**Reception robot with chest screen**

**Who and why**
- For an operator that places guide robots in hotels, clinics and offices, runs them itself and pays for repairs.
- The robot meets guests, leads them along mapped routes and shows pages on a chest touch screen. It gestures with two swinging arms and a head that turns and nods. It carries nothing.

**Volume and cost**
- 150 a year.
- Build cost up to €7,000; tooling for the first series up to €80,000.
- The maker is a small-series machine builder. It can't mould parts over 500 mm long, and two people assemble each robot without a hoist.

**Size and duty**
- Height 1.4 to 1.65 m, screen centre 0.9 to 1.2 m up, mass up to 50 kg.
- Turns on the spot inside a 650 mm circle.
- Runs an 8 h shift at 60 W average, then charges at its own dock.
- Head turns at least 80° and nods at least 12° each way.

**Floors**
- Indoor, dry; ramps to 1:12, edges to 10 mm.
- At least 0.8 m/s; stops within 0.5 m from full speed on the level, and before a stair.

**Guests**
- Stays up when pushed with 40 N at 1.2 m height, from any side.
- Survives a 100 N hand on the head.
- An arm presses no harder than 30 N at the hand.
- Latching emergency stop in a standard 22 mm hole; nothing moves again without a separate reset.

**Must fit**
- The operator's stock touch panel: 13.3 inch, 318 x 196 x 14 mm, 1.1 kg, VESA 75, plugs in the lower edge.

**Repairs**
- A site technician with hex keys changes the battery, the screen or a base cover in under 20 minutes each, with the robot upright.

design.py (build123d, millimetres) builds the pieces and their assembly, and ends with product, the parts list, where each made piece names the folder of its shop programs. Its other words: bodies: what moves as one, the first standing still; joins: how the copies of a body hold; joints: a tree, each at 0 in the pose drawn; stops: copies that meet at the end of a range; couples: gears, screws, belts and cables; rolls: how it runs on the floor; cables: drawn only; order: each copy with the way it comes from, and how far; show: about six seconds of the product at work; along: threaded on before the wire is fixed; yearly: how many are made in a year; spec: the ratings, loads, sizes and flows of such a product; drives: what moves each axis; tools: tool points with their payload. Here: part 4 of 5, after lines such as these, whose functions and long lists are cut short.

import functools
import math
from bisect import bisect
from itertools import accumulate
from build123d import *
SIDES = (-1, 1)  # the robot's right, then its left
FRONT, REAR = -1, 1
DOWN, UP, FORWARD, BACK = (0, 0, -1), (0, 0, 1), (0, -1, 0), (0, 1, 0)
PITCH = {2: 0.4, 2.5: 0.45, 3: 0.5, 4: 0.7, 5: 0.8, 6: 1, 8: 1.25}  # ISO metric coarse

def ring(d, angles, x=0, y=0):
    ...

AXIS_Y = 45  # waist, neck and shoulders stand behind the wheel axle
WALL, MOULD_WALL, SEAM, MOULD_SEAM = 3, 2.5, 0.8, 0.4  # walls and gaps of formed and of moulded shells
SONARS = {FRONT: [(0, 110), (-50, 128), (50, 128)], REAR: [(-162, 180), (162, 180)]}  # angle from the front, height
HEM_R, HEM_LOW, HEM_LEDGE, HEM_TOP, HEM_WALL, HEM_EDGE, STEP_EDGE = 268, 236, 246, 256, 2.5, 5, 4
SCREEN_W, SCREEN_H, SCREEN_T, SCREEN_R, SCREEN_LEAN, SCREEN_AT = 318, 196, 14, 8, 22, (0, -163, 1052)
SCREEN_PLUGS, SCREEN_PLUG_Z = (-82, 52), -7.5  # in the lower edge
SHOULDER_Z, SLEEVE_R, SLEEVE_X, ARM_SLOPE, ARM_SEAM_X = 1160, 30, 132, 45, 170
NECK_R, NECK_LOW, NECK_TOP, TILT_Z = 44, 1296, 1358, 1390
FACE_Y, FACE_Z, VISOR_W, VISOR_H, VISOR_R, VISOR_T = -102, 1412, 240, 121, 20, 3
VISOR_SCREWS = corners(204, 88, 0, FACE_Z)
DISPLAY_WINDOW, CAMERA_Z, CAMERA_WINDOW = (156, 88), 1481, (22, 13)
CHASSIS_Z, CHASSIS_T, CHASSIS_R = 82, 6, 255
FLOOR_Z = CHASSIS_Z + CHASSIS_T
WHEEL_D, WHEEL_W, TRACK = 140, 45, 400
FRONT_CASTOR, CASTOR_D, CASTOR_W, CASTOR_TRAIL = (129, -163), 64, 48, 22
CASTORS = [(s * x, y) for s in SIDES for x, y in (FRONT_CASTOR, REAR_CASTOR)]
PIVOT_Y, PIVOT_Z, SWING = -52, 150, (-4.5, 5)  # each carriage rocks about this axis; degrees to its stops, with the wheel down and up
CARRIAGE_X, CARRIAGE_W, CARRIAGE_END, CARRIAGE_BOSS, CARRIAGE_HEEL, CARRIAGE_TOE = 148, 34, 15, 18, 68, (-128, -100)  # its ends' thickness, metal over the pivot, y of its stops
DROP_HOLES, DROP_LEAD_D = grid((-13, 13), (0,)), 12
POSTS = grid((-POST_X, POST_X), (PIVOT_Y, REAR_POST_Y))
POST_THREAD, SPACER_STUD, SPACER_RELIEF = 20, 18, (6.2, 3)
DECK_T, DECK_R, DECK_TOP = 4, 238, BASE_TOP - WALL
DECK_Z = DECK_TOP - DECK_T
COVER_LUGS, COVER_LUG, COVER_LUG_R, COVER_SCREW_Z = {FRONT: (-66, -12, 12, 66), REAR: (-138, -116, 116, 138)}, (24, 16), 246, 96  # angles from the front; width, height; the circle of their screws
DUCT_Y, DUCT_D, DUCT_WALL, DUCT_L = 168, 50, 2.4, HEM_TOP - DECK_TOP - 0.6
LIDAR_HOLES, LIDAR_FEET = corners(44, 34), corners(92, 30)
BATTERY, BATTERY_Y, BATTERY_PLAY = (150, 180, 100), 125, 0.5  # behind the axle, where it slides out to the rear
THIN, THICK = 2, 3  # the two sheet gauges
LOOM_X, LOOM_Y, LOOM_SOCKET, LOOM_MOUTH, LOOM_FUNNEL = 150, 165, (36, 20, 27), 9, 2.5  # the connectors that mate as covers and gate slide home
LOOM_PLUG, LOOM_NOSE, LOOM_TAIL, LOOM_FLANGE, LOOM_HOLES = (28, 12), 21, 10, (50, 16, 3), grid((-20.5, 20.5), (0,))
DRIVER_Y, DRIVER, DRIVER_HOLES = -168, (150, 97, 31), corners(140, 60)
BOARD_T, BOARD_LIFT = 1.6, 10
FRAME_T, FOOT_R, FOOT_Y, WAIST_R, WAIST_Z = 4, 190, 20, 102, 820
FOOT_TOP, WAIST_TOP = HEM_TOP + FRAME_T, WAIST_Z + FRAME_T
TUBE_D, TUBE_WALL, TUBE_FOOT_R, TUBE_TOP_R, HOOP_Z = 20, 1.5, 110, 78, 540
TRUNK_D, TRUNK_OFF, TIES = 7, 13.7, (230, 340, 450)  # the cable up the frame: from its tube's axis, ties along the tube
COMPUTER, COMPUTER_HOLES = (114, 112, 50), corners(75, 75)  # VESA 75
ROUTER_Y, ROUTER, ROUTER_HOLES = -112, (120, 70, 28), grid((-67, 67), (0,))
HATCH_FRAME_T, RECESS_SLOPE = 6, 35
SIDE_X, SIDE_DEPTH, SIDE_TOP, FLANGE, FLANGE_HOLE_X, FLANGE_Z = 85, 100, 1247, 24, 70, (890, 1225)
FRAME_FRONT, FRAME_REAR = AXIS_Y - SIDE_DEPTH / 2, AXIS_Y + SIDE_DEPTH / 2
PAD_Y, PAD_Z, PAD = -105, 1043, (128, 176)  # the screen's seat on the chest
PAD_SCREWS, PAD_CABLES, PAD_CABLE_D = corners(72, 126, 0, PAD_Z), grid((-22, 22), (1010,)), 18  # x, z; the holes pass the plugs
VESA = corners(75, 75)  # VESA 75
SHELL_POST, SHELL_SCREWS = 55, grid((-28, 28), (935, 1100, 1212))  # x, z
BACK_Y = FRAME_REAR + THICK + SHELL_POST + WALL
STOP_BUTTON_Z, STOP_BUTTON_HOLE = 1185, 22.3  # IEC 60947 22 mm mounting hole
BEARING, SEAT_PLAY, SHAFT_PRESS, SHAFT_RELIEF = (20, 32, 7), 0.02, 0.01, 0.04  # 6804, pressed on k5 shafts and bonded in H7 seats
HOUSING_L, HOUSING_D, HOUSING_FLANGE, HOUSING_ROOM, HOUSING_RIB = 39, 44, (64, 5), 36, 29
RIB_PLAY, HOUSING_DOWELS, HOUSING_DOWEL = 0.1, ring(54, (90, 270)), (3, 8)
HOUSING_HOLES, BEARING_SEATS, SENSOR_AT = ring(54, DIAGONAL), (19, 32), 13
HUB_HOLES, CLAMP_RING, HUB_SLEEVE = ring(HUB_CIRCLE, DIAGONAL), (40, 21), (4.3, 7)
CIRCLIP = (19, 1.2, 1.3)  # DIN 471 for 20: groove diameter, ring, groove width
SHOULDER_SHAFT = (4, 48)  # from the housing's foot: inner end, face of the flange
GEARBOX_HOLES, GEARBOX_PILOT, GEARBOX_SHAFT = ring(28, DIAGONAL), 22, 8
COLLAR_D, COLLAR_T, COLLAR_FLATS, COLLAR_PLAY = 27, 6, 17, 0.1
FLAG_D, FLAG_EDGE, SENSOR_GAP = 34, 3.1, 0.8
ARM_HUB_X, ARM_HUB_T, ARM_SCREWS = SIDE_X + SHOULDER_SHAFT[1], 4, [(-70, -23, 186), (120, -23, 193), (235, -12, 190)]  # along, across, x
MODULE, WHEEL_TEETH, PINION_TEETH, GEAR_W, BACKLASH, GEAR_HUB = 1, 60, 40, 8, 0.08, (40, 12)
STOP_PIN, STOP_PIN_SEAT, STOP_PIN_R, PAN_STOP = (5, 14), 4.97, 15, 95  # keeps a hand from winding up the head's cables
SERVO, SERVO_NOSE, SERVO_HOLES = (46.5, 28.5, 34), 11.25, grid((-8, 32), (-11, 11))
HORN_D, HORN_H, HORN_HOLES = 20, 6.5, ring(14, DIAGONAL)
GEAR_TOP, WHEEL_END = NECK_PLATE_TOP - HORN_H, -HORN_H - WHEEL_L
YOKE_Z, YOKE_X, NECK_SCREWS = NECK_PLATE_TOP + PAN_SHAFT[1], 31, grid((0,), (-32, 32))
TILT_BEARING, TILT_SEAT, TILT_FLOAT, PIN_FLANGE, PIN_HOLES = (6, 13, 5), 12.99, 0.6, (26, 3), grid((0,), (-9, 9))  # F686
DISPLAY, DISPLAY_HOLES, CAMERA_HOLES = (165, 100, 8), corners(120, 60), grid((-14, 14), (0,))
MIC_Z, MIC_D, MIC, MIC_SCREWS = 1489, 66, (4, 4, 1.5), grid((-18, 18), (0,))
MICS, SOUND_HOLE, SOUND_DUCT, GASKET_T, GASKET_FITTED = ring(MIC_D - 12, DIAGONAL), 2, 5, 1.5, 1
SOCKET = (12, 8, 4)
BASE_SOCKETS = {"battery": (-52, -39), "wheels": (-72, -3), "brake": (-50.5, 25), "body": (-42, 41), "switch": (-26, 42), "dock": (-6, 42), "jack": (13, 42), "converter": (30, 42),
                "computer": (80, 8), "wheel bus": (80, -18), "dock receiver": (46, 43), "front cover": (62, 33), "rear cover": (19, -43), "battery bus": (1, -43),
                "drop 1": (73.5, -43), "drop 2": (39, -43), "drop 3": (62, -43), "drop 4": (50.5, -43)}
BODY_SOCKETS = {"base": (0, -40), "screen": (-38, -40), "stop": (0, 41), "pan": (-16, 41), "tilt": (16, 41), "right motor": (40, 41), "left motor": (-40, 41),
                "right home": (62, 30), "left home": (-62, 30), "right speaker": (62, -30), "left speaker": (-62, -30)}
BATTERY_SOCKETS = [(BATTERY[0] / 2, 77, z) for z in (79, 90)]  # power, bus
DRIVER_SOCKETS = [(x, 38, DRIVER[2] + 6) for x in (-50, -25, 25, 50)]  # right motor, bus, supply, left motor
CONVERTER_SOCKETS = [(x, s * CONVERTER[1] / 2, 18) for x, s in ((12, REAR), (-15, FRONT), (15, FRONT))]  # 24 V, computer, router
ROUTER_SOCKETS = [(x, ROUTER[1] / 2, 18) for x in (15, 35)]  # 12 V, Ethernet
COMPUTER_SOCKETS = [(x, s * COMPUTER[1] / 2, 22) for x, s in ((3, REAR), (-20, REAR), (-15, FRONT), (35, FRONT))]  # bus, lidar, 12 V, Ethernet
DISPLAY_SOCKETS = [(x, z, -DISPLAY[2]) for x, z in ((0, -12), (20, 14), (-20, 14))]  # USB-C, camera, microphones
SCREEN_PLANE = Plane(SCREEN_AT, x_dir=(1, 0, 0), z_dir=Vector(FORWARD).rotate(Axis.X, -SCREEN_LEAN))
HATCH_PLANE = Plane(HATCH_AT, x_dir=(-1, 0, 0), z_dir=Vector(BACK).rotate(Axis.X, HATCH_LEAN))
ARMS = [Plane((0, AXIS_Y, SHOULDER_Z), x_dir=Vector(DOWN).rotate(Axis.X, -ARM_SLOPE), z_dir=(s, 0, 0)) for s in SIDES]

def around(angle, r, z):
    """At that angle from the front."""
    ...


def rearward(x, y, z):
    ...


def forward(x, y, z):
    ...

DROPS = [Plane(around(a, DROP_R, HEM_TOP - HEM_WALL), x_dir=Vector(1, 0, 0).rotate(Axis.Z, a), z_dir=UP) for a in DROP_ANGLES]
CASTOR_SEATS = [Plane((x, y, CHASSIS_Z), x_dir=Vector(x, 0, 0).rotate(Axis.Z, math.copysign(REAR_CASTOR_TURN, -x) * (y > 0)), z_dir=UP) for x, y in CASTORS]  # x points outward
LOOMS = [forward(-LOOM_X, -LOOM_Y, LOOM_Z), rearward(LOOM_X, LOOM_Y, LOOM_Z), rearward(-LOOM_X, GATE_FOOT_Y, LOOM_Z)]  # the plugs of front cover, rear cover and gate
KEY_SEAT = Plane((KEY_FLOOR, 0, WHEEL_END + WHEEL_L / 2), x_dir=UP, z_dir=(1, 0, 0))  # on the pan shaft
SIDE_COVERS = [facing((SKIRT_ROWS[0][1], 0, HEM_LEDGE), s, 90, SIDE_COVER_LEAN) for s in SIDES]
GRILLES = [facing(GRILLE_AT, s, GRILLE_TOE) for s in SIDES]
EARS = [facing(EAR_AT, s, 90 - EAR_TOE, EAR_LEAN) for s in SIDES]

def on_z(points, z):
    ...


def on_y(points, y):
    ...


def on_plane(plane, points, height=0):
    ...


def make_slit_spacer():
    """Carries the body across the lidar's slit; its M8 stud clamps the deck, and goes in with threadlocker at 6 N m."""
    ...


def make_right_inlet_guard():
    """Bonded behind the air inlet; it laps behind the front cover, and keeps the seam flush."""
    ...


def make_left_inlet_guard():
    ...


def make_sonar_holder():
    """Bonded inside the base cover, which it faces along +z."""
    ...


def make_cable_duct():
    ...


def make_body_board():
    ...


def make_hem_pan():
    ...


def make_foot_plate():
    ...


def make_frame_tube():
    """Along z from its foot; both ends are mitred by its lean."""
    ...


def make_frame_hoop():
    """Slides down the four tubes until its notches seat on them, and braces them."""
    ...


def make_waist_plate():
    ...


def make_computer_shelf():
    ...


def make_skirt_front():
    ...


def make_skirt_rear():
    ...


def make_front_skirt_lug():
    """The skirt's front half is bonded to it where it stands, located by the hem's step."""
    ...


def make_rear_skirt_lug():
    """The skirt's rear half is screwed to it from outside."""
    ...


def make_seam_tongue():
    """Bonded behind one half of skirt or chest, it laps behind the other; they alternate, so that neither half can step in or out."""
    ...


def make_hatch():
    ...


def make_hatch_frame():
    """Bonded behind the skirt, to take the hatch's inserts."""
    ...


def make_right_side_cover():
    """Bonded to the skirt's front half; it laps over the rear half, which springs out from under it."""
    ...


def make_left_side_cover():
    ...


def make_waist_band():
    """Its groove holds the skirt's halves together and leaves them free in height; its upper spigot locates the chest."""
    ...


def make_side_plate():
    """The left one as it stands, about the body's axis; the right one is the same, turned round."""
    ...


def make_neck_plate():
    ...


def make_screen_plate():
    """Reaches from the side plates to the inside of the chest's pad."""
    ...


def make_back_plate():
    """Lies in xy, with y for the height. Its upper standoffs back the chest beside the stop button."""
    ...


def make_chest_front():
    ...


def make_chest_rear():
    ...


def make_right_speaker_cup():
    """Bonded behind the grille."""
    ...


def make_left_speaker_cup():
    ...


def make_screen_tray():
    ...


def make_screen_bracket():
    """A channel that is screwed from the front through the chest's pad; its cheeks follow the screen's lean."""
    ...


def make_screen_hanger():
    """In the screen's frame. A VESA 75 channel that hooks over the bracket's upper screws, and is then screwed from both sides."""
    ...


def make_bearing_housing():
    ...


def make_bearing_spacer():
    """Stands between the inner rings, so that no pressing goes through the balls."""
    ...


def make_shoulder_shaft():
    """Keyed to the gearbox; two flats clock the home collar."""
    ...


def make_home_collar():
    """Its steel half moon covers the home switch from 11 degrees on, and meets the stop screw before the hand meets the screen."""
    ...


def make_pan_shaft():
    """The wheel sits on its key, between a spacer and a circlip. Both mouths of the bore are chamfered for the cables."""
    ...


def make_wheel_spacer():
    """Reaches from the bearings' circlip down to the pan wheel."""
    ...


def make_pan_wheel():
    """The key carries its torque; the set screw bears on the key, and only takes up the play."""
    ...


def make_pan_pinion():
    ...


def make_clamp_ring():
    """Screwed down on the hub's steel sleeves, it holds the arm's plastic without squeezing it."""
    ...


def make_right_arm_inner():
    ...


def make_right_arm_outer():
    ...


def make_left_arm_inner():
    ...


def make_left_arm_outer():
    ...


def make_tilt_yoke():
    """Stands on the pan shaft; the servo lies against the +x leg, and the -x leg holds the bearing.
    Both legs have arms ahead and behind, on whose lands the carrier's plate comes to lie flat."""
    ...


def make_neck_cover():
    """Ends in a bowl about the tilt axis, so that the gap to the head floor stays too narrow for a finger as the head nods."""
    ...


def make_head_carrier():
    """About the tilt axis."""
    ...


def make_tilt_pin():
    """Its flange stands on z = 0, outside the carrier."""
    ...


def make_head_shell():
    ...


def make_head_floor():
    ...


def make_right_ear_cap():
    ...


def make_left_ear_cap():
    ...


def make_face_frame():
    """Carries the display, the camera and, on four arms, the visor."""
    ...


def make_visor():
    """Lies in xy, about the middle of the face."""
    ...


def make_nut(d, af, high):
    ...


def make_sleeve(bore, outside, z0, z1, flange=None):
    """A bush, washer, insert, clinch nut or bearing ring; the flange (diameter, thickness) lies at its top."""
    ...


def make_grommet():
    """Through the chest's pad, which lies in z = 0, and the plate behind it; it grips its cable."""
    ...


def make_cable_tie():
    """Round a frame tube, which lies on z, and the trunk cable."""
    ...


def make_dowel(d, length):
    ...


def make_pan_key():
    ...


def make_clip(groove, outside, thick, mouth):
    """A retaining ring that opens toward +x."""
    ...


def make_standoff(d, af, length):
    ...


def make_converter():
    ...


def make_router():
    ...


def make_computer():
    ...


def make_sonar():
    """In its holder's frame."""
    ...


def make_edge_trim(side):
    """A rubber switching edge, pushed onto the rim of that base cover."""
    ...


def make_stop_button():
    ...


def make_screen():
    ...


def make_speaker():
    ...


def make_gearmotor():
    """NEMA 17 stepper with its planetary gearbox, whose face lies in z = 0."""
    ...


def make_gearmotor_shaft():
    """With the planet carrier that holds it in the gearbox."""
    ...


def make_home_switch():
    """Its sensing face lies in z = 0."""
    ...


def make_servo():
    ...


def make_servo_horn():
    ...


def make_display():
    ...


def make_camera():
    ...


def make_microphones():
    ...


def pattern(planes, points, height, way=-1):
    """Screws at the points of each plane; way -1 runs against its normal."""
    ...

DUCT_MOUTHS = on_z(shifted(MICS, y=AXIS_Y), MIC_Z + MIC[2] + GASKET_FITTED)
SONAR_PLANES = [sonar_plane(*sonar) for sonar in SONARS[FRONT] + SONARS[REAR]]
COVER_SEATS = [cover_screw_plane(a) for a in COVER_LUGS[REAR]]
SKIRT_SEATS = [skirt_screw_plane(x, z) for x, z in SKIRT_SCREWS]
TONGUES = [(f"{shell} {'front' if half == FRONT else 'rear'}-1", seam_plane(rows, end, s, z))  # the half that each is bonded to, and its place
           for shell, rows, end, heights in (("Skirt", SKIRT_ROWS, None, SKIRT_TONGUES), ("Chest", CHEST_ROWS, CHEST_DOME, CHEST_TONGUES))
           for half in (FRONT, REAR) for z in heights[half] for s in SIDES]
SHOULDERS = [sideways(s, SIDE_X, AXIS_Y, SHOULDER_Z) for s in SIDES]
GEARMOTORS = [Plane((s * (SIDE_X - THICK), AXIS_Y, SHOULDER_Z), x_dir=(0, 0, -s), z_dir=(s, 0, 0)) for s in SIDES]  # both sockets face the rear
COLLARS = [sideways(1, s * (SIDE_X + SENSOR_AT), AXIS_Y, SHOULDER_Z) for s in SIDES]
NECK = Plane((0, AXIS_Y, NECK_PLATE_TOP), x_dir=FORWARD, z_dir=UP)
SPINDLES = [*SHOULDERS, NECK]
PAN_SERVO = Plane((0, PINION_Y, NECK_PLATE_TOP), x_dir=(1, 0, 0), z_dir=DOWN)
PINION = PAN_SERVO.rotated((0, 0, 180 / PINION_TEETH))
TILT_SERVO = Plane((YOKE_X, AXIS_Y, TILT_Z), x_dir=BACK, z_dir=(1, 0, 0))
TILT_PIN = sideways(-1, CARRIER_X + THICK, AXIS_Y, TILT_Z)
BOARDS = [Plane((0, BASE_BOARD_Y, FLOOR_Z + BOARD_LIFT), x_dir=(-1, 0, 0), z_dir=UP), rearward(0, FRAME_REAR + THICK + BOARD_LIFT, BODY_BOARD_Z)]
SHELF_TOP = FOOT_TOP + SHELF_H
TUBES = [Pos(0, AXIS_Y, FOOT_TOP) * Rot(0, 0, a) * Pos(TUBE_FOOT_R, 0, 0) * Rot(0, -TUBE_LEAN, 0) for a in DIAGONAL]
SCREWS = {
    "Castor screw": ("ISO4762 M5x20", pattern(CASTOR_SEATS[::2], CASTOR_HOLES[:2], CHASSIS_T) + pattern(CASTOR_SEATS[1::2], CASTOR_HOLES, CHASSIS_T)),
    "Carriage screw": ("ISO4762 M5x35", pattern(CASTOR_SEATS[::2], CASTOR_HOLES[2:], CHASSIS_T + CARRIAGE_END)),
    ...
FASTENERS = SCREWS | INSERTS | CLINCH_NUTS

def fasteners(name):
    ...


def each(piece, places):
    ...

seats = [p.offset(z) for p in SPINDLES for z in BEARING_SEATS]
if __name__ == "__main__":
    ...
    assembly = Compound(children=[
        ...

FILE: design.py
        make_edge_trim(FRONT),  # Front edge trim-1
        make_edge_trim(REAR),  # Rear edge trim-1
        make_right_inlet_guard().moved(Location()),  # Right inlet guard-1
        make_left_inlet_guard(),  # Left inlet guard-1
        *each(make_sonar_holder(), SONAR_PLANES),  # Sonar holder
        *each(make_sonar(), SONAR_PLANES),  # Sonar
        *each(make_slit_spacer(), on_z(POSTS, DECK_TOP)),  # Slit spacer
        Pos(0, DUCT_Y, DECK_TOP) * make_cable_duct(),  # Cable duct-1
        make_hem_pan(),  # Hem pan-1
        Pos(0, 0, HEM_TOP) * make_foot_plate(),  # Foot plate-1
        *each(make_frame_tube(), TUBES),  # Frame tube
        *each(make_cable_tie(), [TUBES[1] * Pos(0, 0, s) for s in TIES]),  # Cable tie
        Pos(0, AXIS_Y, HOOP_Z) * make_frame_hoop(),  # Frame hoop-1
        Pos(0, 0, WAIST_Z) * make_waist_plate(),  # Waist plate-1
        Pos(0, AXIS_Y, FOOT_TOP) * make_converter(),  # Converter-1
        Pos(0, ROUTER_Y, FOOT_TOP) * make_router(),  # Router-1
        Pos(0, AXIS_Y, FOOT_TOP) * make_computer_shelf(),  # Computer shelf-1
        Pos(0, AXIS_Y, SHELF_TOP) * make_computer(),  # Computer-1
        make_skirt_front(),  # Skirt front-1
        make_skirt_rear(),  # Skirt rear-1
        make_front_skirt_lug(),  # Front skirt lug-1
        make_rear_skirt_lug(),  # Rear skirt lug-1
        *each(make_seam_tongue(), [place for _, place in TONGUES]),  # Seam tongue
        HATCH_PLANE.offset(-WALL - HATCH_FRAME_T).location * make_hatch_frame(),  # Hatch frame-1
        HATCH_PLANE.location * make_hatch(),  # Hatch-1
        SIDE_COVERS[0].location * make_right_side_cover(),  # Right side cover-1
        SIDE_COVERS[1].location * make_left_side_cover(),  # Left side cover-1
        make_waist_band(),  # Waist band-1
        *each(make_side_plate(), [Pos(0, AXIS_Y, 0) * Rot(0, 0, a) for a in (180, 0)]),  # Side plate
        *each(make_gearmotor(), GEARMOTORS),  # Shoulder motor
        *each(make_gearmotor_shaft(), [p.offset(-THICK) for p in SHOULDERS]),  # Shoulder motor shaft
        *each(make_bearing_housing(), SPINDLES),  # Bearing housing
        *each(make_dowel(*HOUSING_DOWEL), pattern(SPINDLES, HOUSING_DOWELS, -THICK)),  # Housing dowel
        *each(make_sleeve(24.2, BEARING[1], 0, BEARING[2]), seats),  # Bearing outer ring
        *each(make_sleeve(BEARING[0], 23.8, 0, BEARING[2]), seats),  # Bearing inner ring
        *each(make_bearing_spacer(), [p.offset(BEARING_SEATS[0] + BEARING[2]) for p in SPINDLES]),  # Bearing spacer
        *each(make_shoulder_shaft(), SHOULDERS),  # Shoulder shaft
        *each(make_clip(CIRCLIP[0], 23.6, CIRCLIP[1], 3), [*(p.offset(BEARING_SEATS[0] - CIRCLIP[1]) for p in SPINDLES), NECK.offset(WHEEL_END - CIRCLIP[1])]),  # Circlip
        *each(make_home_collar(), [p.offset(-COLLAR_T / 2) for p in COLLARS]),  # Home collar
        *each(make_home_switch(), [p.from_local_coords((FLAG_D / 2 + SENSOR_GAP, 0, 0)) for p in COLLARS]),  # Home switch
        *each(make_nut(8, 13, 4), [p.from_local_coords((HOUSING_D / 2, 0, SENSOR_AT)) for p in SHOULDERS]),  # Switch lock nut
        ARMS[0].location * make_right_arm_inner(),  # Right arm inner-1
        ARMS[0].location * make_right_arm_outer(),  # Right arm outer-1
        ARMS[1].location * make_left_arm_inner(),  # Left arm inner-1
        ARMS[1].location * make_left_arm_outer(),  # Left arm outer-1
        *each(make_sleeve(*HUB_SLEEVE, 0, ARM_HUB_T), pattern(SHOULDERS, HUB_HOLES, SHOULDER_SHAFT[1])),  # Hub sleeve
        *each(make_clamp_ring(), [p.offset(SHOULDER_SHAFT[1] + ARM_HUB_T) for p in SHOULDERS]),  # Clamp ring
        Pos(0, 0, SIDE_TOP) * make_neck_plate(),  # Neck plate-1
        NECK.location * make_pan_shaft(),  # Pan shaft-1
        NECK.offset(-HORN_H).location * make_wheel_spacer(),  # Wheel spacer-1
        NECK.location * KEY_SEAT.location * make_pan_key(),  # Pan key-1
        NECK.offset(-HORN_H).location * make_pan_wheel(),  # Pan wheel-1
        Pos(0, AXIS_Y + STOP_PIN_R, GEAR_TOP - GEAR_W) * make_dowel(*STOP_PIN),  # Stop pin-1
        PINION.offset(HORN_H).location * make_pan_pinion(),  # Pan pinion-1
        *each(make_servo(), [PAN_SERVO, TILT_SERVO]),  # Servo
        *each(make_servo_horn(), [PINION, TILT_SERVO]),  # Servo horn
        make_screen_plate(),  # Screen plate-1
        make_chest_front(),  # Chest front-1
        make_right_speaker_cup().moved(Location()),  # Right speaker cup-1
        make_left_speaker_cup(),  # Left speaker cup-1
        *each(make_speaker(), [p.offset(-16) for p in GRILLES]),  # Speaker
        *each(make_grommet(), [forward(*p) for p in on_y(PAD_CABLES, PAD_Y)]),  # Grommet
        make_screen_bracket(),  # Screen bracket-1
        SCREEN_PLANE.location * make_screen_hanger(),  # Screen hanger-1
        SCREEN_PLANE.location * make_screen_tray(),  # Screen tray-1
        SCREEN_PLANE.location * make_screen(),  # Screen-1
        rearward(0, FRAME_REAR, 0).location * make_back_plate(),  # Back plate-1
        BOARDS[1].location * make_body_board(),  # Body board-1
        *each(make_standoff(4, 7, SHELL_POST), [rearward(*p) for p in on_y(SHELL_SCREWS, FRAME_REAR + THICK)]),  # Shell standoff
        make_chest_rear(),  # Chest rear-1
        rearward(0, BACK_Y, STOP_BUTTON_Z).location * make_stop_button(),  # Stop button-1
        forward(0, BACK_Y - WALL, STOP_BUTTON_Z).location * make_nut(22, 26, 5),  # Stop button nut-1
        Pos(0, AXIS_Y, YOKE_Z) * make_tilt_yoke(),  # Tilt yoke-1
        Pos(0, AXIS_Y, 0) * make_neck_cover(),  # Neck cover-1
        TILT_PIN.offset(-HORN_H).location * make_sleeve(8.6, TILT_BEARING[1], 1 - TILT_BEARING[2], 1, (15, 1)),  # Tilt bearing outer ring-1
        TILT_PIN.offset(-HORN_H).location * make_sleeve(TILT_BEARING[0], 8.2, 1 - TILT_BEARING[2], 1),  # Tilt bearing inner ring-1
        TILT_PIN.location * make_tilt_pin(),  # Tilt pin-1
        Pos(0, AXIS_Y, TILT_Z) * make_head_carrier(),  # Head carrier-1
        make_head_floor(),  # Head floor-1
        make_face_frame(),  # Face frame-1
        forward(0, FACE_Y, FACE_Z).location * make_display(),  # Face display-1
        forward(0, FACE_Y, CAMERA_Z).location * make_camera(),  # Camera-1
        make_head_shell(),  # Head shell-1
        Pos(0, AXIS_Y, MIC_Z) * make_microphones(),  # Microphones-1
        *each(make_sleeve(SOUND_HOLE, SOUND_DUCT, -GASKET_FITTED, GASKET_T - GASKET_FITTED), DUCT_MOUTHS),  # Microphone gasket
        make_right_ear_cap().moved(Location()),  # Right ear cap-1
        make_left_ear_cap(),  # Left ear cap-1
        *each(make_standoff(3, 5.5, DISPLAY[2]), [forward(*p) for p in on_y(VISOR_SCREWS, FACE_Y + DISPLAY[2])]),  # Visor standoff
        forward(0, FACE_Y, FACE_Z).location * make_visor(),  # Visor-1
        *fasteners("Castor screw"),  # Castor screw
        *fasteners("Carriage screw"),  # Carriage screw
        *fasteners("Pivot screw"),  # Pivot screw
        *fasteners("Cap screw"),  # Cap screw
        *fasteners("Post screw"),  # Post screw
        *fasteners("Front foot screw"),  # Front foot screw
        *fasteners("Battery screw"),  # Battery screw
        *fasteners("Gate screw"),  # Gate screw
        *fasteners("Gate plug screw"),  # Gate plug screw
        *fasteners("Cover plug screw"),  # Cover plug screw
        *fasteners("Socket screw"),  # Socket screw
        *fasteners("Driver screw"),  # Driver screw
        *fasteners("Resistor screw"),  # Resistor screw
        *fasteners("Drop sensor screw"),  # Drop sensor screw
        *fasteners("Board screw"),  # Board screw
        *fasteners("Dock screw"),  # Dock screw
        *fasteners("Receiver screw"),  # Receiver screw
        *fasteners("Lidar screw"),  # Lidar screw
        *fasteners("Hanger screw"),  # Hanger screw
        *fasteners("Sonar screw"),  # Sonar screw
        *fasteners("Cover lug screw"),  # Cover lug screw
        *fasteners("Cover screw"),  # Cover screw
        *fasteners("Hem screw"),  # Hem screw
        *fasteners("Frame screw"),  # Frame screw
        *fasteners("Unit screw"),  # Unit screw
        *fasteners("Computer screw"),  # Computer screw
        *fasteners("Lug screw"),  # Lug screw
        *fasteners("Skirt screw"),  # Skirt screw
        *fasteners("Hatch screw"),  # Hatch screw
        *fasteners("Band screw"),  # Band screw
        *fasteners("Foot screw"),  # Foot screw
        *fasteners("Gearbox screw"),  # Gearbox screw
        *fasteners("Housing screw"),  # Housing screw
        *fasteners("Shoulder set screw"),  # Shoulder set screw
        *fasteners("Shoulder stop screw"),  # Shoulder stop screw
        *fasteners("Hub screw"),  # Hub screw
        *fasteners("Arm screw"),  # Arm screw
        *fasteners("Neck plate screw"),  # Neck plate screw
        *fasteners("Servo screw"),  # Servo screw
        *fasteners("Pinion screw"),  # Pinion screw
        *fasteners("Wheel set screw"),  # Wheel set screw
        *fasteners("Plate screw"),  # Plate screw
        *fasteners("Speaker screw"),  # Speaker screw
        *fasteners("Screen screw"),  # Screen screw
        *fasteners("Pad screw"),  # Pad screw
        *fasteners("Hook screw"),  # Hook screw
        *fasteners("Shell screw"),  # Shell screw
        *fasteners("Neck cover screw"),  # Neck cover screw
        *fasteners("Yoke screw"),  # Yoke screw
        *fasteners("Carrier screw"),  # Carrier screw
        *fasteners("Horn screw"),  # Horn screw
        *fasteners("Pin screw"),  # Pin screw
        *fasteners("Display screw"),  # Display screw
        *fasteners("Camera screw"),  # Camera screw
        *fasteners("Face screw"),  # Face screw
        *fasteners("Microphone screw"),  # Microphone screw
        *fasteners("Head screw"),  # Head screw
        *fasteners("Visor screw"),  # Visor screw
        *fasteners("Dock insert"),  # Dock insert
        *fasteners("Hatch insert"),  # Hatch insert
        *fasteners("Cover lug insert"),  # Cover lug insert
        *fasteners("Cover insert"),  # Cover insert
        *fasteners("Lug insert"),  # Lug insert
        *fasteners("Arm insert"),  # Arm insert
        *fasteners("Neck insert"),  # Neck insert
        *fasteners("Face insert"),  # Face insert
        *fasteners("Head insert"),  # Head insert
        *fasteners("Foot nut"),  # Foot nut
        *fasteners("Housing nut"),  # Housing nut
        *fasteners("Neck plate nut"),  # Neck plate nut
        *fasteners("Plate nut"),  # Plate nut
        *fasteners("Shell nut"),  # Shell nut
        *fasteners("Pad nut"),  # Pad nut
        *fasteners("Hook nut"),  # Hook nut
        *fasteners("Carrier nut"),  # Carrier nut
        *fasteners("Visor nut"),  # Visor nut
    ])


# ---- The product

def named(piece, *numbers):
    """Copies by number; with none, all copies of that fastener."""
    return [f"{piece}-{k}" for k in numbers or range(1, len(FASTENERS[piece][1]) + 1)]


def span(piece, first, count):
    return named(piece, *range(first, first + count))


def made(name, material, finish, **more):
    return {name: {"folder": name.lower().replace(" ", "_"), "material": material, "finish": finish, **more}}


def bought(name, what, finish, material, grams, threads=(), **more):
    return {name: {"bought": what, "finish": finish, "material": material, "grams": grams, **({"threads": list(threads)} if threads else {}), **more}}


def thread(d, z0, z1, points=((0, 0),), male=False, pitch=None):
    return [{"male": male, "d": d, "pitch": pitch or PITCH[d], "from": [x, y, z0], "to": [x, y, z1]} for x, y in points]


def put(copies, way=UP, travel=40, **more):
    return {"put": [copies] if isinstance(copies, str) else copies, "from": list(way), "travel": travel, **more}


def group(name, first, *steps):
    return {"group": name, "steps": [{"put": [first]}, *steps]}


def hinge(name, on, moves, at, axis, **more):
    return {"name": name, "type": "hinge", "on": on, "moves": moves, "at": list(at), "axis": list(axis), **more}


ALUMINIUM, SHEET, STEEL = "aluminium 6061-T6", "aluminium 5052-H32", "mild steel S235"
WHITE, GREY, BLACK = "white paint", "#9aa1a8 paint", "black paint"
HAND = {-1: "right", 1: "left"}
LEFT_RIGHT = [(k, s, HAND[s], (s, 0, 0), (-s, 0, 0)) for k, s in enumerate(SIDES, 1)]  # copy number, side, its name, outward, inward
HUB_MOTOR = "hub motor 5.5 inch, brushless, 24 V 150 W, 3.5 N m, with encoder, spring-applied holding brake of 2.5 N m and rubber tyre"
CASTOR = "twin-wheel swivel castor 64 mm, 40 kg"
GEARMOTOR = "NEMA 17 stepper motor 1.3 A, 0.45 N m, with planetary gearbox 20:1 for 10 N m, keyed shaft"
BUS_SERVO = "bus servo 12 V, RS485, 3.9 N m stall, absolute encoder"
F686 = "flanged ball bearing F686ZZ 6x13x5"

PIECES = {}

for entry in [
    *(made(n, ALUMINIUM, "aluminium") for n in ("Chassis plate", "Front foot", "Deck plate", "Wheel carriage", "Castor shoe", "Axle cap", "Bearing housing", "Bearing spacer", "Shoulder shaft",
                                                "Pan shaft", "Wheel spacer", "Pan wheel")),
    *(made(n, ALUMINIUM, "aluminium", threads=thread(8, 0, POST_THREAD) + thread(8, DECK_Z - FLOOR_Z, DECK_Z - FLOOR_Z - POST_THREAD)) for n in ("Deck post", "Pivot post")),
    made("Slit spacer", ALUMINIUM, "aluminium", threads=thread(8, -3, -SPACER_STUD, male=True) + thread(8, HEM_TOP - DECK_TOP, HEM_TOP - DECK_TOP - POST_THREAD)),
    *(made(n, "free-cutting steel 11SMnPb30", "zinc steel") for n in ("Pivot pin", "Tilt pin")),
    made("Home collar", STEEL, "zinc steel"),
    made("Dock contact", "brass C360", "nickel"),
    made("Pan pinion", "brass C360", "brass"),
    *(made(n, SHEET, "aluminium") for n in ("Lidar bracket", "Computer shelf", "Side plate", "Neck plate", "Screen plate", "Back plate", "Tilt yoke", "Head carrier", "Face frame")),
    *(made(n, "stainless steel 304", "stainless steel") for n in ("Battery stop", "Battery strap", "Battery gate", "Clamp ring")),
    *(made(n, STEEL, BLACK) for n in ("Foot plate", "Frame tube", "Frame hoop", "Waist plate")),
    *(made(n, "steel DC01", WHITE) for n in ("Screen bracket", "Screen hanger")),
    *(made(n, "ABS", WHITE) for n in ("Base front cover", "Base rear cover", "Skirt front", "Skirt rear", "Hatch", "Chest front", "Chest rear", "Screen tray")),
    made("Hem pan", "ABS", "#c9ced3 paint"),
    made("Hatch frame", "ABS", "white plastic"),
    made("Cable duct", "PVC", "#33363a plastic"),
    made("Visor", "acrylic", "black plastic"),
    *(made(n, "ABS", WHITE) for n in ("Right arm inner", "Right arm outer", "Left arm inner", "Left arm outer", "Head floor", "Head shell")),
    *(made(n, "ABS", GREY) for n in ("Right side cover", "Left side cover")),
    made("Neck cover", "PA12", WHITE),
    *(made(n, "PA12", GREY) for n in ("Waist band", "Right ear cap", "Left ear cap")),
    *(made(n, "PA12", "black plastic") for n in ("Sonar holder", "Plug holder", "Dock panel", "Right speaker cup", "Left speaker cup", "Right inlet guard", "Left inlet guard",
                                                 "Front cover lug", "Rear cover lug", "Front skirt lug", "Rear skirt lug", "Seam tongue")),
    *(made(n, "FR4", "green") for n in ("Base board", "Body board")),
    bought("Hub motor axle", HUB_MOTOR, "steel", "steel", 1300),
    bought("Hub motor wheel", HUB_MOTOR, "black rubber", "aluminium", 1250),
    bought("Castor plate", CASTOR, "zinc steel", "steel", 110),
    bought("Castor fork", CASTOR, "#77736c plastic", "PA6", 60),
    bought("Castor wheel", CASTOR, "#8d877e plastic", "PA6", 130),
    bought("Pivot bush", "flanged polymer plain bearing 16 x 18 x 12, dry running", "#4a4d50 plastic", "PA6", 1.3),
    bought("Pivot washer", "heavy washer DIN 7349 6.4 x 17 x 3", "zinc steel", "steel", 4.6),
    bought("Loom plug", "blind-mate drawer connector, panel plug of 12 ways, 7 A a way, floating 2 mm", "black plastic", "PA6", 12),
    bought("Loom socket", "blind-mate drawer connector, socket of 12 ways, 7 A a way, with foot and funnel", "black plastic", "PA6", 16),
    bought("Ring lug", "crimp ring lug M6 for 1.5 mm2, angled 90 degrees, tinned", "nickel", "copper", 1.5),
    bought("Pan key", "parallel key DIN 6885-3 A 5x3x18", "steel", "steel", 2),
    bought("Microphone gasket", "self-adhesive closed-cell foam microphone gasket 2 x 5 x 1.5", "black rubber", "foam", 0.1),
    bought("Brake resistor", "aluminium-housed resistor 10 ohm 50 W, with lead", "aluminium", "aluminium", 32),
    bought("Drop sensor", "infrared time-of-flight floor sensor 5 V, 2 degree beam, 2 m, 100 Hz, angled 25 degrees, with socket", "black plastic", "ABS", 10, thread(3, 0, -7, DROP_HOLES)),
    bought("Dock receiver", "twin infrared docking receiver module 38 kHz, 5 V", "black plastic", "FR4", 4),
    bought("Hub sleeve", "knurled steel compression limiter 4.3 x 7 x 4", "zinc steel", "steel", 1),
    bought("Battery", "LiFePO4 battery 25.6 V 20 Ah with protection board, thermistor, coulomb counter and isolated RS485 port, 30 A", "#27508c plastic", "ABS", 4600),
    bought("Wheel driver", "two-channel hub motor driver 24 V, 15 A a channel, RS485, with stop input and two brake outputs", "black paint", "aluminium", 420),
    bought("Lidar", "lidar 905 nm, 270 degrees, 25 m, 12 V 2 W", "#10131c plastic", "PC", 200, thread(3, 0, 6, LIDAR_HOLES)),
    bought("Sonar", "ultrasonic range sensor module 40 kHz, 5 V", "black plastic", "FR4", 9),
    bought("Front edge trim", "pressure-sensitive safety edge 8k2, clip-on for 3 mm, 720 long", "black rubber", "rubber EPDM", 52),
    bought("Rear edge trim", "pressure-sensitive safety edge 8k2, clip-on for 3 mm, 1000 long", "black rubber", "rubber EPDM", 72),
    bought("Grommet", "split rubber grommet for an 18 mm hole in 6 mm, bore 4", "black rubber", "rubber EPDM", 3),
    bought("Foam pad", "self-adhesive EPDM foam pad 80 x 44 x 6", "black rubber", "foam", 6),
    bought("Cable tie", "cable tie 4.8 x 120", "black plastic", "PA6", 1, flexible=True),  # drawn without its head
    bought("Stop pin", "hardened dowel pin ISO 8734 5x14", "steel", "steel", 2),
    bought("Converter", "DC-DC converter 24 V to 12 V, 10 A", "aluminium", "aluminium", 270),
    bought("Router", "5G router 12 V 6 W with two aerials", "black paint", "steel", 380),
    bought("Computer", "fanless navigation computer 12 V 15 W with inertial sensor", "dark grey paint", "aluminium", 850, thread(4, 0, 8, COMPUTER_HOLES)),
    bought("Screen", "13.3 inch touch panel computer 12 V 15 W, VESA 75", "#1c3149 plastic", "glass", 1100, thread(4, -SCREEN_T, 6 - SCREEN_T, VESA)),
    bought("Speaker", "speaker 40 mm, 4 ohm 3 W", "black plastic", "steel", 28),
    bought("Shoulder motor", GEARMOTOR, "black paint", "steel", 500, thread(3, 0, -7, GEARBOX_HOLES)),
    bought("Shoulder motor shaft", GEARMOTOR, "steel", "steel", 10),
    bought("Home switch", "inductive proximity sensor M8x1, 2 mm, NPN, 12 V", "nickel", "brass", 12, thread(8, 0, 26, male=True, pitch=1)),
    bought("Servo", BUS_SERVO, "#3a3d42 paint", "aluminium", 94, thread(2.5, 0, -5, SERVO_HOLES)),
    bought("Servo horn", BUS_SERVO, "aluminium", "aluminium", 6, thread(3, HORN_H, 1.5, HORN_HOLES)),
    bought("Tilt bearing outer ring", F686, "steel", "steel", 2),
    bought("Tilt bearing inner ring", F686, "steel", "steel", 1),
    bought("Circlip", "circlip DIN 471 20x1.2", "blackened steel", "spring steel", 1.3, flexible=True),  # drawn without its eyes
    bought("Face display", "7 inch display 5 V 2.5 W", "#56657a plastic", "glass", 230, thread(3, -DISPLAY[2], 5 - DISPLAY[2], DISPLAY_HOLES)),
    bought("Camera", "USB camera module 8 megapixels, 5 V", "#8fa39a plastic", "ABS", 12, thread(2, -DISPLAY[2], 5 - DISPLAY[2], CAMERA_HOLES)),
    bought("Microphones", "USB array of four microphones, 5 V", "green", "FR4", 14),
    bought("Stop button", "emergency stop button 22 mm, latching, normally closed, 24 V 3 A", "#c0281e plastic", "PA6", 35, thread(22, 0, -14, male=True, pitch=1)),
    bought("Stop button nut", "panel nut M22x1", "black plastic", "PA6", 2, thread(22, 0, 5, pitch=1)),
    bought("Board standoff", "hex standoff M3x10, male and female", "brass", "brass", 2, thread(3, 0, -6, male=True) + thread(3, BOARD_LIFT, BOARD_LIFT - 6)),
    bought("Visor standoff", "hex standoff M3x8, male and female", "brass", "brass", 2, thread(3, 0, -6, male=True) + thread(3, DISPLAY[2], DISPLAY[2] - 6)),
    bought("Shell standoff", "hex standoff M4x55, male and female", "brass", "brass", 19, thread(4, 0, -6, male=True) + thread(4, SHELL_POST, SHELL_POST - 8)),
    {"Bearing outer ring": {"bought": "BEARING 6804"}, "Bearing inner ring": {"bought": "BEARING 6804"},
     "Post dowel": {"bought": "ISO2338 4x12"}, "Housing dowel": {"bought": "ISO2338 3x8"},
     "Hanger washer": {"bought": "ISO7089 M3"}, "Contact washer": {"bought": "ISO7089 M6", "finish": "brass", "material": "brass"}, "Castor lock nut": {"bought": "ISO7040 M5"},
     "Contact nut": {"bought": "ISO4032 M6", "finish": "brass", "material": "brass"}, "Contact spring washer": {"bought": "DIN137 M6"},
     "Jack nut": {"bought": "ISO4035 M8x1"}, "Switch lock nut": {"bought": "ISO4035 M8x1"},
     "Charge jack": {"bought": "JACK 5.5x2.1"}, "Power switch": {"bought": "SWITCH rocker"}},
    {name: {"bought": standard} for name, (standard, _) in FASTENERS.items()},
    {"Visor screw": {"bought": SCREWS["Visor screw"][0], "finish": "stainless steel"}},
]:
    PIECES |= entry


def side_plate_nuts(k):
    return [*span("Housing nut", 4 * k - 3, 4), *span("Neck plate nut", 2 * k - 1, 2), *span("Plate nut", 2 * k - 1, 2), *span("Plate nut", 2 * k + 3, 2)]


BODIES = {"chassis": ["Chassis plate-1"]}
JOINTS, JOINS = [], []
for k, s, hand, out, _ in LEFT_RIGHT:
    arm = hand.capitalize() + " arm"
    BODIES[f"{hand} carriage"] = [f"Wheel carriage-{k}", f"Axle cap-{k}", f"Hub motor axle-{k}", f"Castor shoe-{k}", f"Castor plate-{2 * k - 1}", *span("Castor lock nut", 8 * k - 7, 4),
                                  *(c for kind in ("Pivot bush", "Cap screw", "Castor screw", "Carriage screw") for c in span(kind, 2 * k - 1, 2))]
    BODIES[f"{hand} wheel"] = [f"Hub motor wheel-{k}"]
    BODIES[f"{hand} arm"] = [f"Shoulder shaft-{k}", f"Shoulder motor shaft-{k}", f"Shoulder set screw-{k}", f"Circlip-{k}", f"{arm} inner-1", f"{arm} outer-1", f"Clamp ring-{k}",
                             f"Home collar-{k}", f"Bearing spacer-{k}", *span("Bearing inner ring", 2 * k - 1, 2),
                             *span("Hub sleeve", 4 * k - 3, 4), *span("Hub screw", 4 * k - 3, 4), *span("Arm screw", 3 * k - 2, 3), *span("Arm insert", 3 * k - 2, 3)]
    JOINTS += [hinge(f"{hand} suspension", "chassis", f"{hand} carriage", (s * CARRIAGE_X, PIVOT_Y, PIVOT_Z), (1, 0, 0), range=list(SWING), holds_by="load"),  # the floor moves it
               hinge(f"{hand} wheel", f"{hand} carriage", f"{hand} wheel", (s * TRACK / 2, 0, WHEEL_D / 2), (1, 0, 0)),
               hinge(f"{hand} shoulder", "chassis", f"{hand} arm", (s * (SIDE_X + BEARING_SEATS[1]), AXIS_Y, SHOULDER_Z), (1, 0, 0), range=[0, 75])]
    JOINS += [[c, f"{host}-{k}", "press"] for kind, host in (("Post dowel", "Pivot post"), ("Pivot bush", "Wheel carriage")) for c in span(kind, 2 * k - 1, 2)]
    JOINS += [[c, f"{arm} inner-1", "press"] for c in span("Hub sleeve", 4 * k - 3, 4)]
    JOINS += [[c, f"{arm} outer-1", "press"] for c in span("Arm insert", 3 * k - 2, 3)]  # melted in hot
    JOINS += [[c, f"Side plate-{k}", "press"] for c in side_plate_nuts(k)]
    JOINS += [[f"{hand.capitalize()} side cover-1", "Skirt front-1", "glue"], [f"{hand.capitalize()} inlet guard-1", "Base rear cover-1", "glue"]]
    JOINS += [[f"{hand.capitalize()} speaker cup-1", "Chest front-1", "glue"], [f"{hand.capitalize()} ear cap-1", "Head shell-1", "glue"]]
for k, (x, y) in enumerate(CASTORS, 1):
    BODIES[f"castor fork {k}"], BODIES[f"castor wheel {k}"] = [f"Castor fork-{k}"], [f"Castor wheel-{k}"]
    JOINTS += [hinge(f"castor swivel {k}", "chassis" if y > 0 else f"{HAND[1 if x > 0 else -1]} carriage", f"castor fork {k}", (x, y, CHASSIS_Z - 10), UP),
               hinge(f"castor roll {k}", f"castor fork {k}", f"castor wheel {k}", (x, y - CASTOR_TRAIL, CASTOR_D / 2), (1, 0, 0))]
BODIES["pan pinion"] = ["Pan pinion-1", "Servo horn-1", *named("Pinion screw")]
BODIES["neck"] = ["Pan shaft-1", "Pan wheel-1", "Stop pin-1", "Wheel set screw-1", "Pan key-1", "Wheel spacer-1", "Bearing spacer-3", "Tilt yoke-1", "Neck cover-1", "Servo-2", "Tilt bearing outer ring-1",
                  *named("Circlip", 3, 4), *named("Bearing inner ring", 5, 6), *span("Servo screw", 5, 4), *named("Neck insert"), *named("Neck cover screw"), *named("Yoke screw")]
BODIES["head"] = ["Head carrier-1", "Servo horn-2", "Tilt pin-1", "Tilt bearing inner ring-1", "Head floor-1", "Head shell-1", "Face frame-1", "Face display-1", "Camera-1",
                  "Microphones-1", "Visor-1", "Right ear cap-1", "Left ear cap-1", *named("Visor standoff", 1, 2, 3, 4), *named("Visor nut"), *named("Carrier nut"),
                  *(c for kind in ("Carrier", "Horn", "Pin", "Display", "Camera", "Face", "Microphone", "Head", "Visor") for c in named(f"{kind} screw")),
                  *(c for kind in ("Face", "Head") for c in named(f"{kind} insert")), *span("Microphone gasket", 1, len(MICS))]
JOINTS += [hinge("head pan", "chassis", "neck", NECK.offset(BEARING_SEATS[1]).origin, UP, range=[-90, 90]),
           hinge("pan pinion", "chassis", "pan pinion", PINION.origin, UP),
           hinge("head tilt", "neck", "head", (0, AXIS_Y, TILT_Z), (1, 0, 0), range=[-15, 15])]
JOINS += [[tube, plate, "weld"] for tube in named("Frame tube", 1, 2, 3, 4) for plate in ("Foot plate-1", "Frame hoop-1", "Waist plate-1")]  # MIG fillets
JOINS += [[c, host, "press"] for kind, host in (("Foot", "Waist plate-1"), ("Shell", "Back plate-1"), ("Pad", "Screen plate-1"), ("Hook", "Screen bracket-1"), ("Carrier", "Head carrier-1"),
                                                ("Visor", "Face frame-1")) for c in named(f"{kind} nut")]
JOINS += [[c, "Neck plate-1", "press"] for c in span("Housing nut", 9, 4)]
JOINS += [[c, "Frame tube-2", "tie"] for c in named("Cable tie", 1, 2, 3)]
JOINS += [["Front skirt lug-1", "Skirt front-1", "glue"], ["Cable duct-1", "Deck plate-1", "glue"],
          ["Foam pad-1", "Battery gate-1", "glue"], ["Stop pin-1", "Pan wheel-1", "press"],
          ["Plug holder-1", "Base front cover-1", "glue"], ["Plug holder-2", "Base rear cover-1", "glue"]]
JOINS += [[c, "Microphones-1", "glue"] for c in span("Microphone gasket", 1, len(MICS))]
JOINS += [[f"Sonar holder-{k}", "Base front cover-1" if k <= len(SONARS[FRONT]) else "Base rear cover-1", "glue"] for k in range(1, len(SONAR_PLANES) + 1)]
JOINS += [[c, "Base front cover-1", "glue"] for c in span("Front cover lug", 1, 4)]
JOINS += [[f"Seam tongue-{k}", shell, "glue"] for k, (shell, _) in enumerate(TONGUES, 1)]
JOINS += [["Front edge trim-1", "Base front cover-1", "glue"], ["Rear edge trim-1", "Base rear cover-1", "glue"], ["Hatch frame-1", "Skirt rear-1", "glue"],
          ["Power switch-1", "Dock panel-1", "snap"], ["Tilt bearing outer ring-1", "Tilt yoke-1", "press"]]
JOINS += [[f"Bearing outer ring-{k}", f"Bearing housing-{(k + 1) // 2}", "glue"] for k in range(1, 7)]  # retaining compound, which sets once both rings have found their places
JOINS += [[f"Housing dowel-{k}", f"Bearing housing-{(k + 1) // 2}", "press"] for k in range(1, 7)]
JOINS += [[f"Bearing inner ring-{k}", shaft, "press"] for k, shaft in zip(range(1, 7), ["Shoulder shaft-1"] * 2 + ["Shoulder shaft-2"] * 2 + ["Pan shaft-1"] * 2)]
JOINS += [[c, host, "press"] for kind, host in (("Dock", "Dock panel-1"), ("Hatch", "Hatch frame-1"), ("Lug", "Rear skirt lug-1"), ("Neck", "Neck cover-1"), ("Face", "Head floor-1"),
                                                ("Head", "Head shell-1")) for c in named(f"{kind} insert")]  # melted in hot
JOINS += [[f"{kind} insert-{k + skip}", f"{lug} cover lug-{k}", "press"] for kind, skip, lug in (("Cover lug", 0, "Front"), ("Cover lug", 4, "Rear"), ("Cover", 0, "Rear"))
          for k in range(1, 5)]  # melted in hot


def spindle_group(k, shaft):
    """Each bearing is pressed on by its inner ring; the outer rings slide into the housing."""
    inward = -SPINDLES[k - 1].z_dir
    rings = lambda n: [f"Bearing outer ring-{n}", f"Bearing inner ring-{n}"]
    return [group(f"housing {k}", f"Bearing housing-{k}", put(span("Housing dowel", 2 * k - 1, 2), inward)),
            group(f"spindle {k}", shaft, put(rings(2 * k), inward, 80), put(f"Bearing spacer-{k}", inward, 80), put(f"@housing {k}", inward, 80), put(rings(2 * k - 1), inward, 80),
                  put(f"Circlip-{k}", inward, in_place="opened"))]


def sonars(side):
    first = 1 if side == FRONT else 1 + len(SONARS[FRONT])
    return [put(f"@sonar {k}", -SONAR_PLANES[k - 1].z_dir) for k in range(first, first + len(SONARS[side]))]


def tongues(shell):
    return [put(f"Seam tongue-{k}", -place.z_dir, 15) for k, (host, place) in enumerate(TONGUES, 1) if host == shell]


def castor(k, screws):
    """Its nuts slide in from the sides, between its plate and its wheels."""
    return [put([f"Castor plate-{k}", f"Castor fork-{k}", f"Castor wheel-{k}"], DOWN),
            *(put(span("Castor lock nut", 4 * k - 2 + s, 2), CASTOR_SEATS[k - 1].x_dir * s, 12) for s in SIDES), put(screws)]


ORDER = [
    {"put": ["Chassis plate-1"]},
    *castor(2, span("Castor screw", 5, 4)), *castor(4, span("Castor screw", 9, 4)),
    put(named("Front foot", 1, 2), DOWN), put(named("Front foot screw")),
    put(["Battery stop-1", "Battery strap-1"]), put(named("Battery screw")),
    put(["Wheel driver-1", "Brake resistor-1"]), put(named("Driver screw") + named("Resistor screw")),
    put(span("Board standoff", 1, 5)), put("Base board-1"), put(span("Board screw", 1, 5)),
    *(step for k, _, hand, out, inward in LEFT_RIGHT for step in (
        group(f"{hand} post", f"Pivot post-{k}", put(span("Post dowel", 2 * k - 1, 2), DOWN)),
        group(f"{hand} drive", f"Wheel carriage-{k}", put(f"Pivot bush-{2 * k - 1}", (-1, 0, 0)), put(f"Pivot bush-{2 * k}", (1, 0, 0)),
              put([f"Hub motor axle-{k}", f"Hub motor wheel-{k}"], DOWN), put(f"Axle cap-{k}", DOWN), put(span("Cap screw", 2 * k - 1, 2), DOWN, 50),
              put(f"Castor shoe-{k}", DOWN), *castor(2 * k - 1, span("Castor screw", 2 * k - 1, 2) + span("Carriage screw", 2 * k - 1, 2)),
              put(f"Pivot pin-{k}", out, 80), put(f"@{hand} post", inward), put(f"Pivot washer-{k}", inward), put(f"Pivot screw-{k}", inward)),
        put(f"@{hand} drive", UP, 200))),
    put(named("Deck post", 1, 2)), put(named("Post screw"), DOWN),
    *(group(f"rear lug {k}", f"Rear cover lug-{k}", put(f"Cover lug insert-{k + 4}", DOWN), put(f"Cover insert-{k}", p.z_dir)) for k, p in enumerate(COVER_SEATS, 1)),
    put([f"@rear lug {k}" for k in range(1, 5)]), put(span("Cover lug screw", 5, 4), DOWN),
    group("deck", "Lidar bracket-1", put("Lidar-1", UP, 50), put(named("Lidar screw"), DOWN), put("Deck plate-1", UP, 50),
          put(span("Hanger washer", 1, 4), DOWN), put(named("Hanger screw"), DOWN), put(span("Loom socket", 1, 3), DOWN), put(named("Socket screw"), DOWN)),
    put("@deck", UP, 60), put(named("Slit spacer", 1, 2, 3, 4)), put("Cable duct-1"),  # the looms are plugged into the base board through the deck's window
    group("waist plate", "Waist plate-1", put(named("Foot nut"), DOWN)),
    group("frame", "Foot plate-1", put(named("Frame tube", 1, 2, 3, 4)), put("Frame hoop-1", UP, 300), put("@waist plate")),
    group("hem", "Hem pan-1", put(span("Drop sensor", 1, len(DROPS)), DOWN), put(named("Drop sensor screw"))),
    group("lower body", "@frame", put("@hem", DOWN), put(named("Hem screw"), DOWN)),
    put("@lower body"), put(named("Frame screw")),
    put(["Converter-1", "Router-1"]), {"put": named("Unit screw", 1, 2), "path": [[0, 0, 45], [0, 220, 0]]}, put(named("Unit screw", 3, 4)),
    group("computer", "Computer shelf-1", put("Computer-1"), put(named("Computer screw"), DOWN)),
    {"put": ["@computer"], "path": [[0, 0, 35], [280, 0, 0]]},
    *({"put": span("Unit screw", 2 * k + 3, 2), "path": [[0, 0, 15], [s * 150, 0, 0]]} for k, s in enumerate(SIDES, 1)),
    put("Battery-1", BACK, 250),  # in service it comes out the same way, once rear cover and gate are off
    group("dock", "Dock panel-1", put(named("Dock insert"), FORWARD), put([*named("Dock contact", 1, 2), "Power switch-1", "Charge jack-1"], BACK),
          put(named("Contact washer", 1, 2), FORWARD), put("Jack nut-1", FORWARD),
          put(named("Ring lug", 1, 2), FORWARD), put(named("Contact spring washer", 1, 2), FORWARD), put(named("Contact nut", 1, 2), FORWARD),
          put("Dock receiver-1", FORWARD), put(named("Receiver screw"), FORWARD)),
    group("gate", "Battery gate-1", put("@dock", BACK), put(named("Dock screw"), FORWARD), put("Foam pad-1", FORWARD, 90), put("Loom plug-3"), put(named("Gate plug screw"), FORWARD)),
    put("@gate", BACK, 160), put(named("Gate screw"), BACK),
    *(group(f"sonar {k}", f"Sonar holder-{k}", put(f"Sonar-{k}", -p.z_dir), put(span("Sonar screw", 2 * k - 1, 2), -p.z_dir)) for k, p in enumerate(SONAR_PLANES, 1)),
    *(group(f"cover plug {k}", f"Plug holder-{k}", put(f"Loom plug-{k}", -p.z_dir), put(span("Cover plug screw", 2 * k - 1, 2), -p.z_dir)) for k, p in enumerate(LOOMS[:2], 1)),
    group("rear cover", "Base rear cover-1", put("Rear edge trim-1", DOWN), *sonars(REAR), put("@cover plug 2", FORWARD),
          *(put(f"{hand.capitalize()} inlet guard-1", inward) for _, _, hand, _, inward in LEFT_RIGHT)),
    put("@rear cover", BACK, 370), *(put(f"Cover screw-{k}", p.z_dir) for k, p in enumerate(COVER_SEATS, 1)),
    *(group(f"front lug {k}", f"Front cover lug-{k}", put(f"Cover lug insert-{k}", DOWN)) for k in range(1, 5)),
    group("front cover", "Base front cover-1", put("Front edge trim-1", DOWN), *sonars(FRONT), put("@cover plug 1", BACK),
          *(put(f"@front lug {k}", around(a, -1, 0)) for k, a in enumerate(COVER_LUGS[FRONT], 1))),
    put("@front cover", FORWARD, 220), put(span("Cover lug screw", 1, 4), DOWN),
    group("hatch frame", "Hatch frame-1", put(named("Hatch insert"), HATCH_PLANE.z_dir)),
    put(named("Cable tie", 1, 2, 3), in_place="tied"),
    group("rear lug", "Rear skirt lug-1", *(put(f"Lug insert-{k}", p.z_dir) for k, p in enumerate(SKIRT_SEATS, 1))),
    put(["Front skirt lug-1", "@rear lug"]), put(named("Lug screw")),
    group("front skirt", "Skirt front-1", *tongues("Skirt front-1")), put("@front skirt", FORWARD, 330),
    group("rear skirt", "Skirt rear-1", put("@hatch frame", -HATCH_PLANE.z_dir), *tongues("Skirt rear-1")),
    put("@rear skirt", BACK, 250), *(put(f"Skirt screw-{k}", p.z_dir) for k, p in enumerate(SKIRT_SEATS, 1)),
    *(put(f"{hand.capitalize()} side cover-1", out) for _, _, hand, out, _ in LEFT_RIGHT),
    put("Waist band-1"), put(named("Band screw")),
    put("Hatch-1", HATCH_PLANE.z_dir), put(named("Hatch screw"), HATCH_PLANE.z_dir),
    *(step for k, _, hand, out, inward in LEFT_RIGHT for step in (
        *spindle_group(k, f"Shoulder shaft-{k}"),
        group(f"{hand} spindle", f"@spindle {k}", put(f"Home collar-{k}", inward), put(f"Shoulder set screw-{k}"), put(f"Shoulder stop screw-{k}", DOWN)),
        group(f"{hand} shoulder", f"Side plate-{k}", *(put(side_plate_nuts(k)[a:b], way, 10) for a, b, way in ((0, 4, inward), (4, 6, DOWN), (6, 8, BACK), (8, 10, FORWARD))),
              put([f"Shoulder motor-{k}", f"Shoulder motor shaft-{k}"], inward), put(span("Gearbox screw", 4 * k - 3, 4), out),
              put(f"@{hand} spindle", out), put(span("Housing screw", 4 * k - 3, 4), out), put(f"Home switch-{k}"), put(f"Switch lock nut-{k}")),
        put(f"@{hand} shoulder"), put(span("Foot screw", 2 * k - 1, 2)))),
    *spindle_group(3, "Pan shaft-1"),
    group("pan wheel", "Pan wheel-1", put("Stop pin-1")),
    group("pan drive", "Neck plate-1", put(span("Housing nut", 9, 4), DOWN), put("@spindle 3"), put(span("Housing screw", 9, 4)), put(["Servo-1", "Servo horn-1"]), put(span("Servo screw", 1, 4), DOWN),
          put("Wheel spacer-1", DOWN, 60), put("Pan key-1", FORWARD), put("@pan wheel", DOWN), put("Circlip-4", DOWN, in_place="opened"), put("Wheel set screw-1", FORWARD),
          put("Pan pinion-1", DOWN), put(named("Pinion screw"), DOWN)),
    put("@pan drive"), put(named("Neck plate screw")),
    *(step for k, _, hand, out, inward in LEFT_RIGHT for step in (
        group(f"{hand} arm hub", f"{hand.capitalize()} arm inner-1", put(span("Hub sleeve", 4 * k - 3, 4), out)),
        put(f"@{hand} arm hub", out), put(f"Clamp ring-{k}", out), put(span("Hub screw", 4 * k - 3, 4), out),
        group(f"{hand} arm cover", f"{hand.capitalize()} arm outer-1", put(span("Arm insert", 3 * k - 2, 3), inward)),
        put(f"@{hand} arm cover", out), put(span("Arm screw", 3 * k - 2, 3), inward, 64))),
    group("neck", "Neck cover-1", put(named("Neck insert")), put("Tilt yoke-1"), put(named("Neck cover screw")),
          put(["Tilt bearing outer ring-1", "Tilt bearing inner ring-1"], (-1, 0, 0))),
    group("face", "Face frame-1", put(named("Visor nut"), BACK), put(["Face display-1", "Camera-1"], FORWARD), put(named("Display screw") + named("Camera screw"), BACK),
          put(named("Visor standoff", 1, 2, 3, 4), FORWARD)),
    group("head floor", "Head floor-1", put(named("Face insert")), put("@face"), put(named("Face screw"))),
    put(["@neck", "@head floor"], UP, 70), put(named("Yoke screw")),  # the neck is dropped through the floor first, and both go on together
    {"put": ["Servo-2", "Servo horn-2"], "path": [[-8, 0, 0], [0, 0, 50]]}, put(span("Servo screw", 5, 4), (1, 0, 0)),
    group("carrier", "Head carrier-1", put(named("Carrier nut"))),
    put("@carrier", UP, 70), put(named("Horn screw"), (1, 0, 0)), put("Tilt pin-1", (-1, 0, 0)), put(named("Pin screw"), (-1, 0, 0)), put(named("Carrier screw"), DOWN, 80),
    group("microphones", "Microphones-1", put(span("Microphone gasket", 1, len(MICS)))),
    group("head shell", "Head shell-1", put(named("Head insert"), DOWN), put("@microphones", DOWN, 120),
          put(named("Microphone screw"), DOWN), put("Right ear cap-1", EARS[0].z_dir), put("Left ear cap-1", EARS[1].z_dir)),
    put("@head shell", UP, 130), put(named("Head screw"), DOWN, 125), put("Visor-1", FORWARD), put(named("Visor screw"), FORWARD),
    group("screen plate", "Screen plate-1", put(named("Pad nut"), BACK)), put("@screen plate", FORWARD), put(span("Plate screw", 1, 4), FORWARD),
    *(group(f"speaker {k}", f"{hand.capitalize()} speaker cup-1", put(f"Speaker-{k}", -GRILLES[k - 1].z_dir), put(span("Speaker screw", 2 * k - 1, 2), -GRILLES[k - 1].z_dir))
      for k, _, hand, _, _ in LEFT_RIGHT),
    group("chest front", "Chest front-1", *(put(f"@speaker {k}", -p.z_dir) for k, p in enumerate(GRILLES, 1)), *tongues("Chest front-1")),
    put("@chest front", FORWARD, 280), put(named("Grommet", 1, 2), FORWARD),
    group("screen bracket", "Screen bracket-1", *(put(span("Hook nut", 2 * k - 1, 2), inward) for k, _, _, _, inward in LEFT_RIGHT)),
    put("@screen bracket", FORWARD), put(named("Pad screw"), FORWARD),
    group("screen", "Screen tray-1", put("Screen-1", SCREEN_PLANE.z_dir), put("Screen hanger-1", -SCREEN_PLANE.z_dir), put(named("Screen screw"), -SCREEN_PLANE.z_dir)),
    put("@screen", SCREEN_PLANE.z_dir, 100), *(put(span("Hook screw", 2 * k - 1, 2), out) for k, _, _, out, _ in LEFT_RIGHT),
    group("back plate", "Back plate-1", put(named("Shell nut"), FORWARD)),
    put("@back plate", BACK), put(span("Plate screw", 5, 4), BACK), put(span("Board standoff", 6, 4) + span("Shell standoff", 1, len(SHELL_SCREWS)), BACK),
    put("Body board-1", BACK, 60), put(span("Board screw", 6, 4), BACK),
    group("chest rear", "Chest rear-1", put("Stop button-1", BACK, 50), put("Stop button nut-1", FORWARD, 50), *tongues("Chest rear-1")),
    put("@chest rear", BACK, 140), put(named("Shell screw"), BACK),
]


def cable(d, *way, finish="black rubber"):
    """Runs from corner to corner, each rounded to five diameters or as far as there is room. A body's name stands before its first corner."""
    on, bodies, points = "chassis", [], []
    for item in way:
        if isinstance(item, str):
            on = item
        else:
            bodies.append(on)
            points.append(Vector(item))
    legs = [b - a for a, b in zip(points, points[1:])]
    wanted = [0, *(5 * d * math.tan(math.radians(a.get_angle(b)) / 2) for a, b in zip(legs, legs[1:])), 0]
    room = [1, *(min(leg.length / (a + b + 1), 1) for leg, a, b in zip(legs, wanted, wanted[1:])), 1]
    backs = [w * min(a, b) for w, a, b in zip(wanted, room, room[1:])]
    spot = lambda k, leg, way: [bodies[k], [round(v, 2) for v in points[k] + leg.normalized() * way * backs[k]], [round(v, 4) for v in leg.normalized()]]
    through = [p for k, leg in enumerate(legs) for p in (spot(k, leg, 1), spot(k + 1, leg, -1))]
    return {"d": d, "finish": finish, "through": through}


def plug(plane, at, reach):
    """In that socket of a board, and reach above it."""
    return on_plane(plane, [at], BOARD_T + 5) + on_plane(plane, [at], BOARD_T + reach)


def lead(origin, socket, reach, way=None):
    """On the floor of a unit's socket, and reach in front of it."""
    out, mouth = Vector(way or (0, socket[1], 0)).normalized(), Vector(origin) + socket
    return [mouth - out * SOCKET[2], mouth + out * reach]


def along(plane, start, reach, at=(0, 0)):
    return on_plane(plane, [at], start) + on_plane(plane, [at], start + reach)


body_plug = lambda name, reach: plug(BOARDS[1], BODY_SOCKETS[name], reach)
driver_lead = lambda k, reach: lead((0, DRIVER_Y, FLOOR_Z), DRIVER_SOCKETS[k], reach, UP)[::-1]
converter_lead = lambda k, reach: lead((0, AXIS_Y, FOOT_TOP), CONVERTER_SOCKETS[k], reach)
router_lead = lambda k, reach: lead((0, ROUTER_Y, FOOT_TOP), ROUTER_SOCKETS[k], reach)
computer_lead = lambda k, reach: lead((0, AXIS_Y, SHELF_TOP), COMPUTER_SOCKETS[k], reach)[::-1]
display_lead = lambda k, reach: along(forward(0, FACE_Y, FACE_Z), SOCKET[2] - DISPLAY[2], -reach, DISPLAY_SOCKETS[k][:2])[::-1]
screen_lead = lambda k, reach: on_plane(SCREEN_PLANE, [(SCREEN_PLUGS[k], -SCREEN_H / 2 - drop) for drop in (-SOCKET[2], reach)], SCREEN_PLUG_Z)
unit_lead = lambda plane, socket, reach: [plane.from_local_coords(p) for p in lead((0, 0, 0), socket, reach)][::-1]
battery_lead = lambda k, reach: lead((0, BATTERY_Y, FLOOR_Z), BATTERY_SOCKETS[k], reach, (1, 0, 0))
level = lambda way, z: [*way, (way[-1].X, way[-1].Y, z)]  # and on, straight up or down
to_board = lambda name, z: level(plug(BOARDS[0], BASE_SOCKETS[name], 0)[:1], z)[::-1]
to_sonar = lambda k, z: level(along(SONAR_PLANES[k], -16.5 - BOARD_T, -12), z)[::-1]
from_plug = lambda k, x, reach: along(LOOMS[k], LOOM_TAIL, reach, (x, 0))
from_socket = lambda k, x, reach: along(LOOMS[k], -LOOM_MOUTH - LOOM_SOCKET[2], -reach, (x, 0))
on_cover = lambda k, x, z, *angles: [*level(from_plug(k, x, 24), z), *(around(a, 254, z) for a in angles)]
DROP_LANES, GATE_LANES = ring(38, (190, 112, 162, 137), 0, DUCT_Y), {"dock": 9, "dock receiver": 2, "jack": -4, "switch": -10}  # in the duct; across the gate's connector
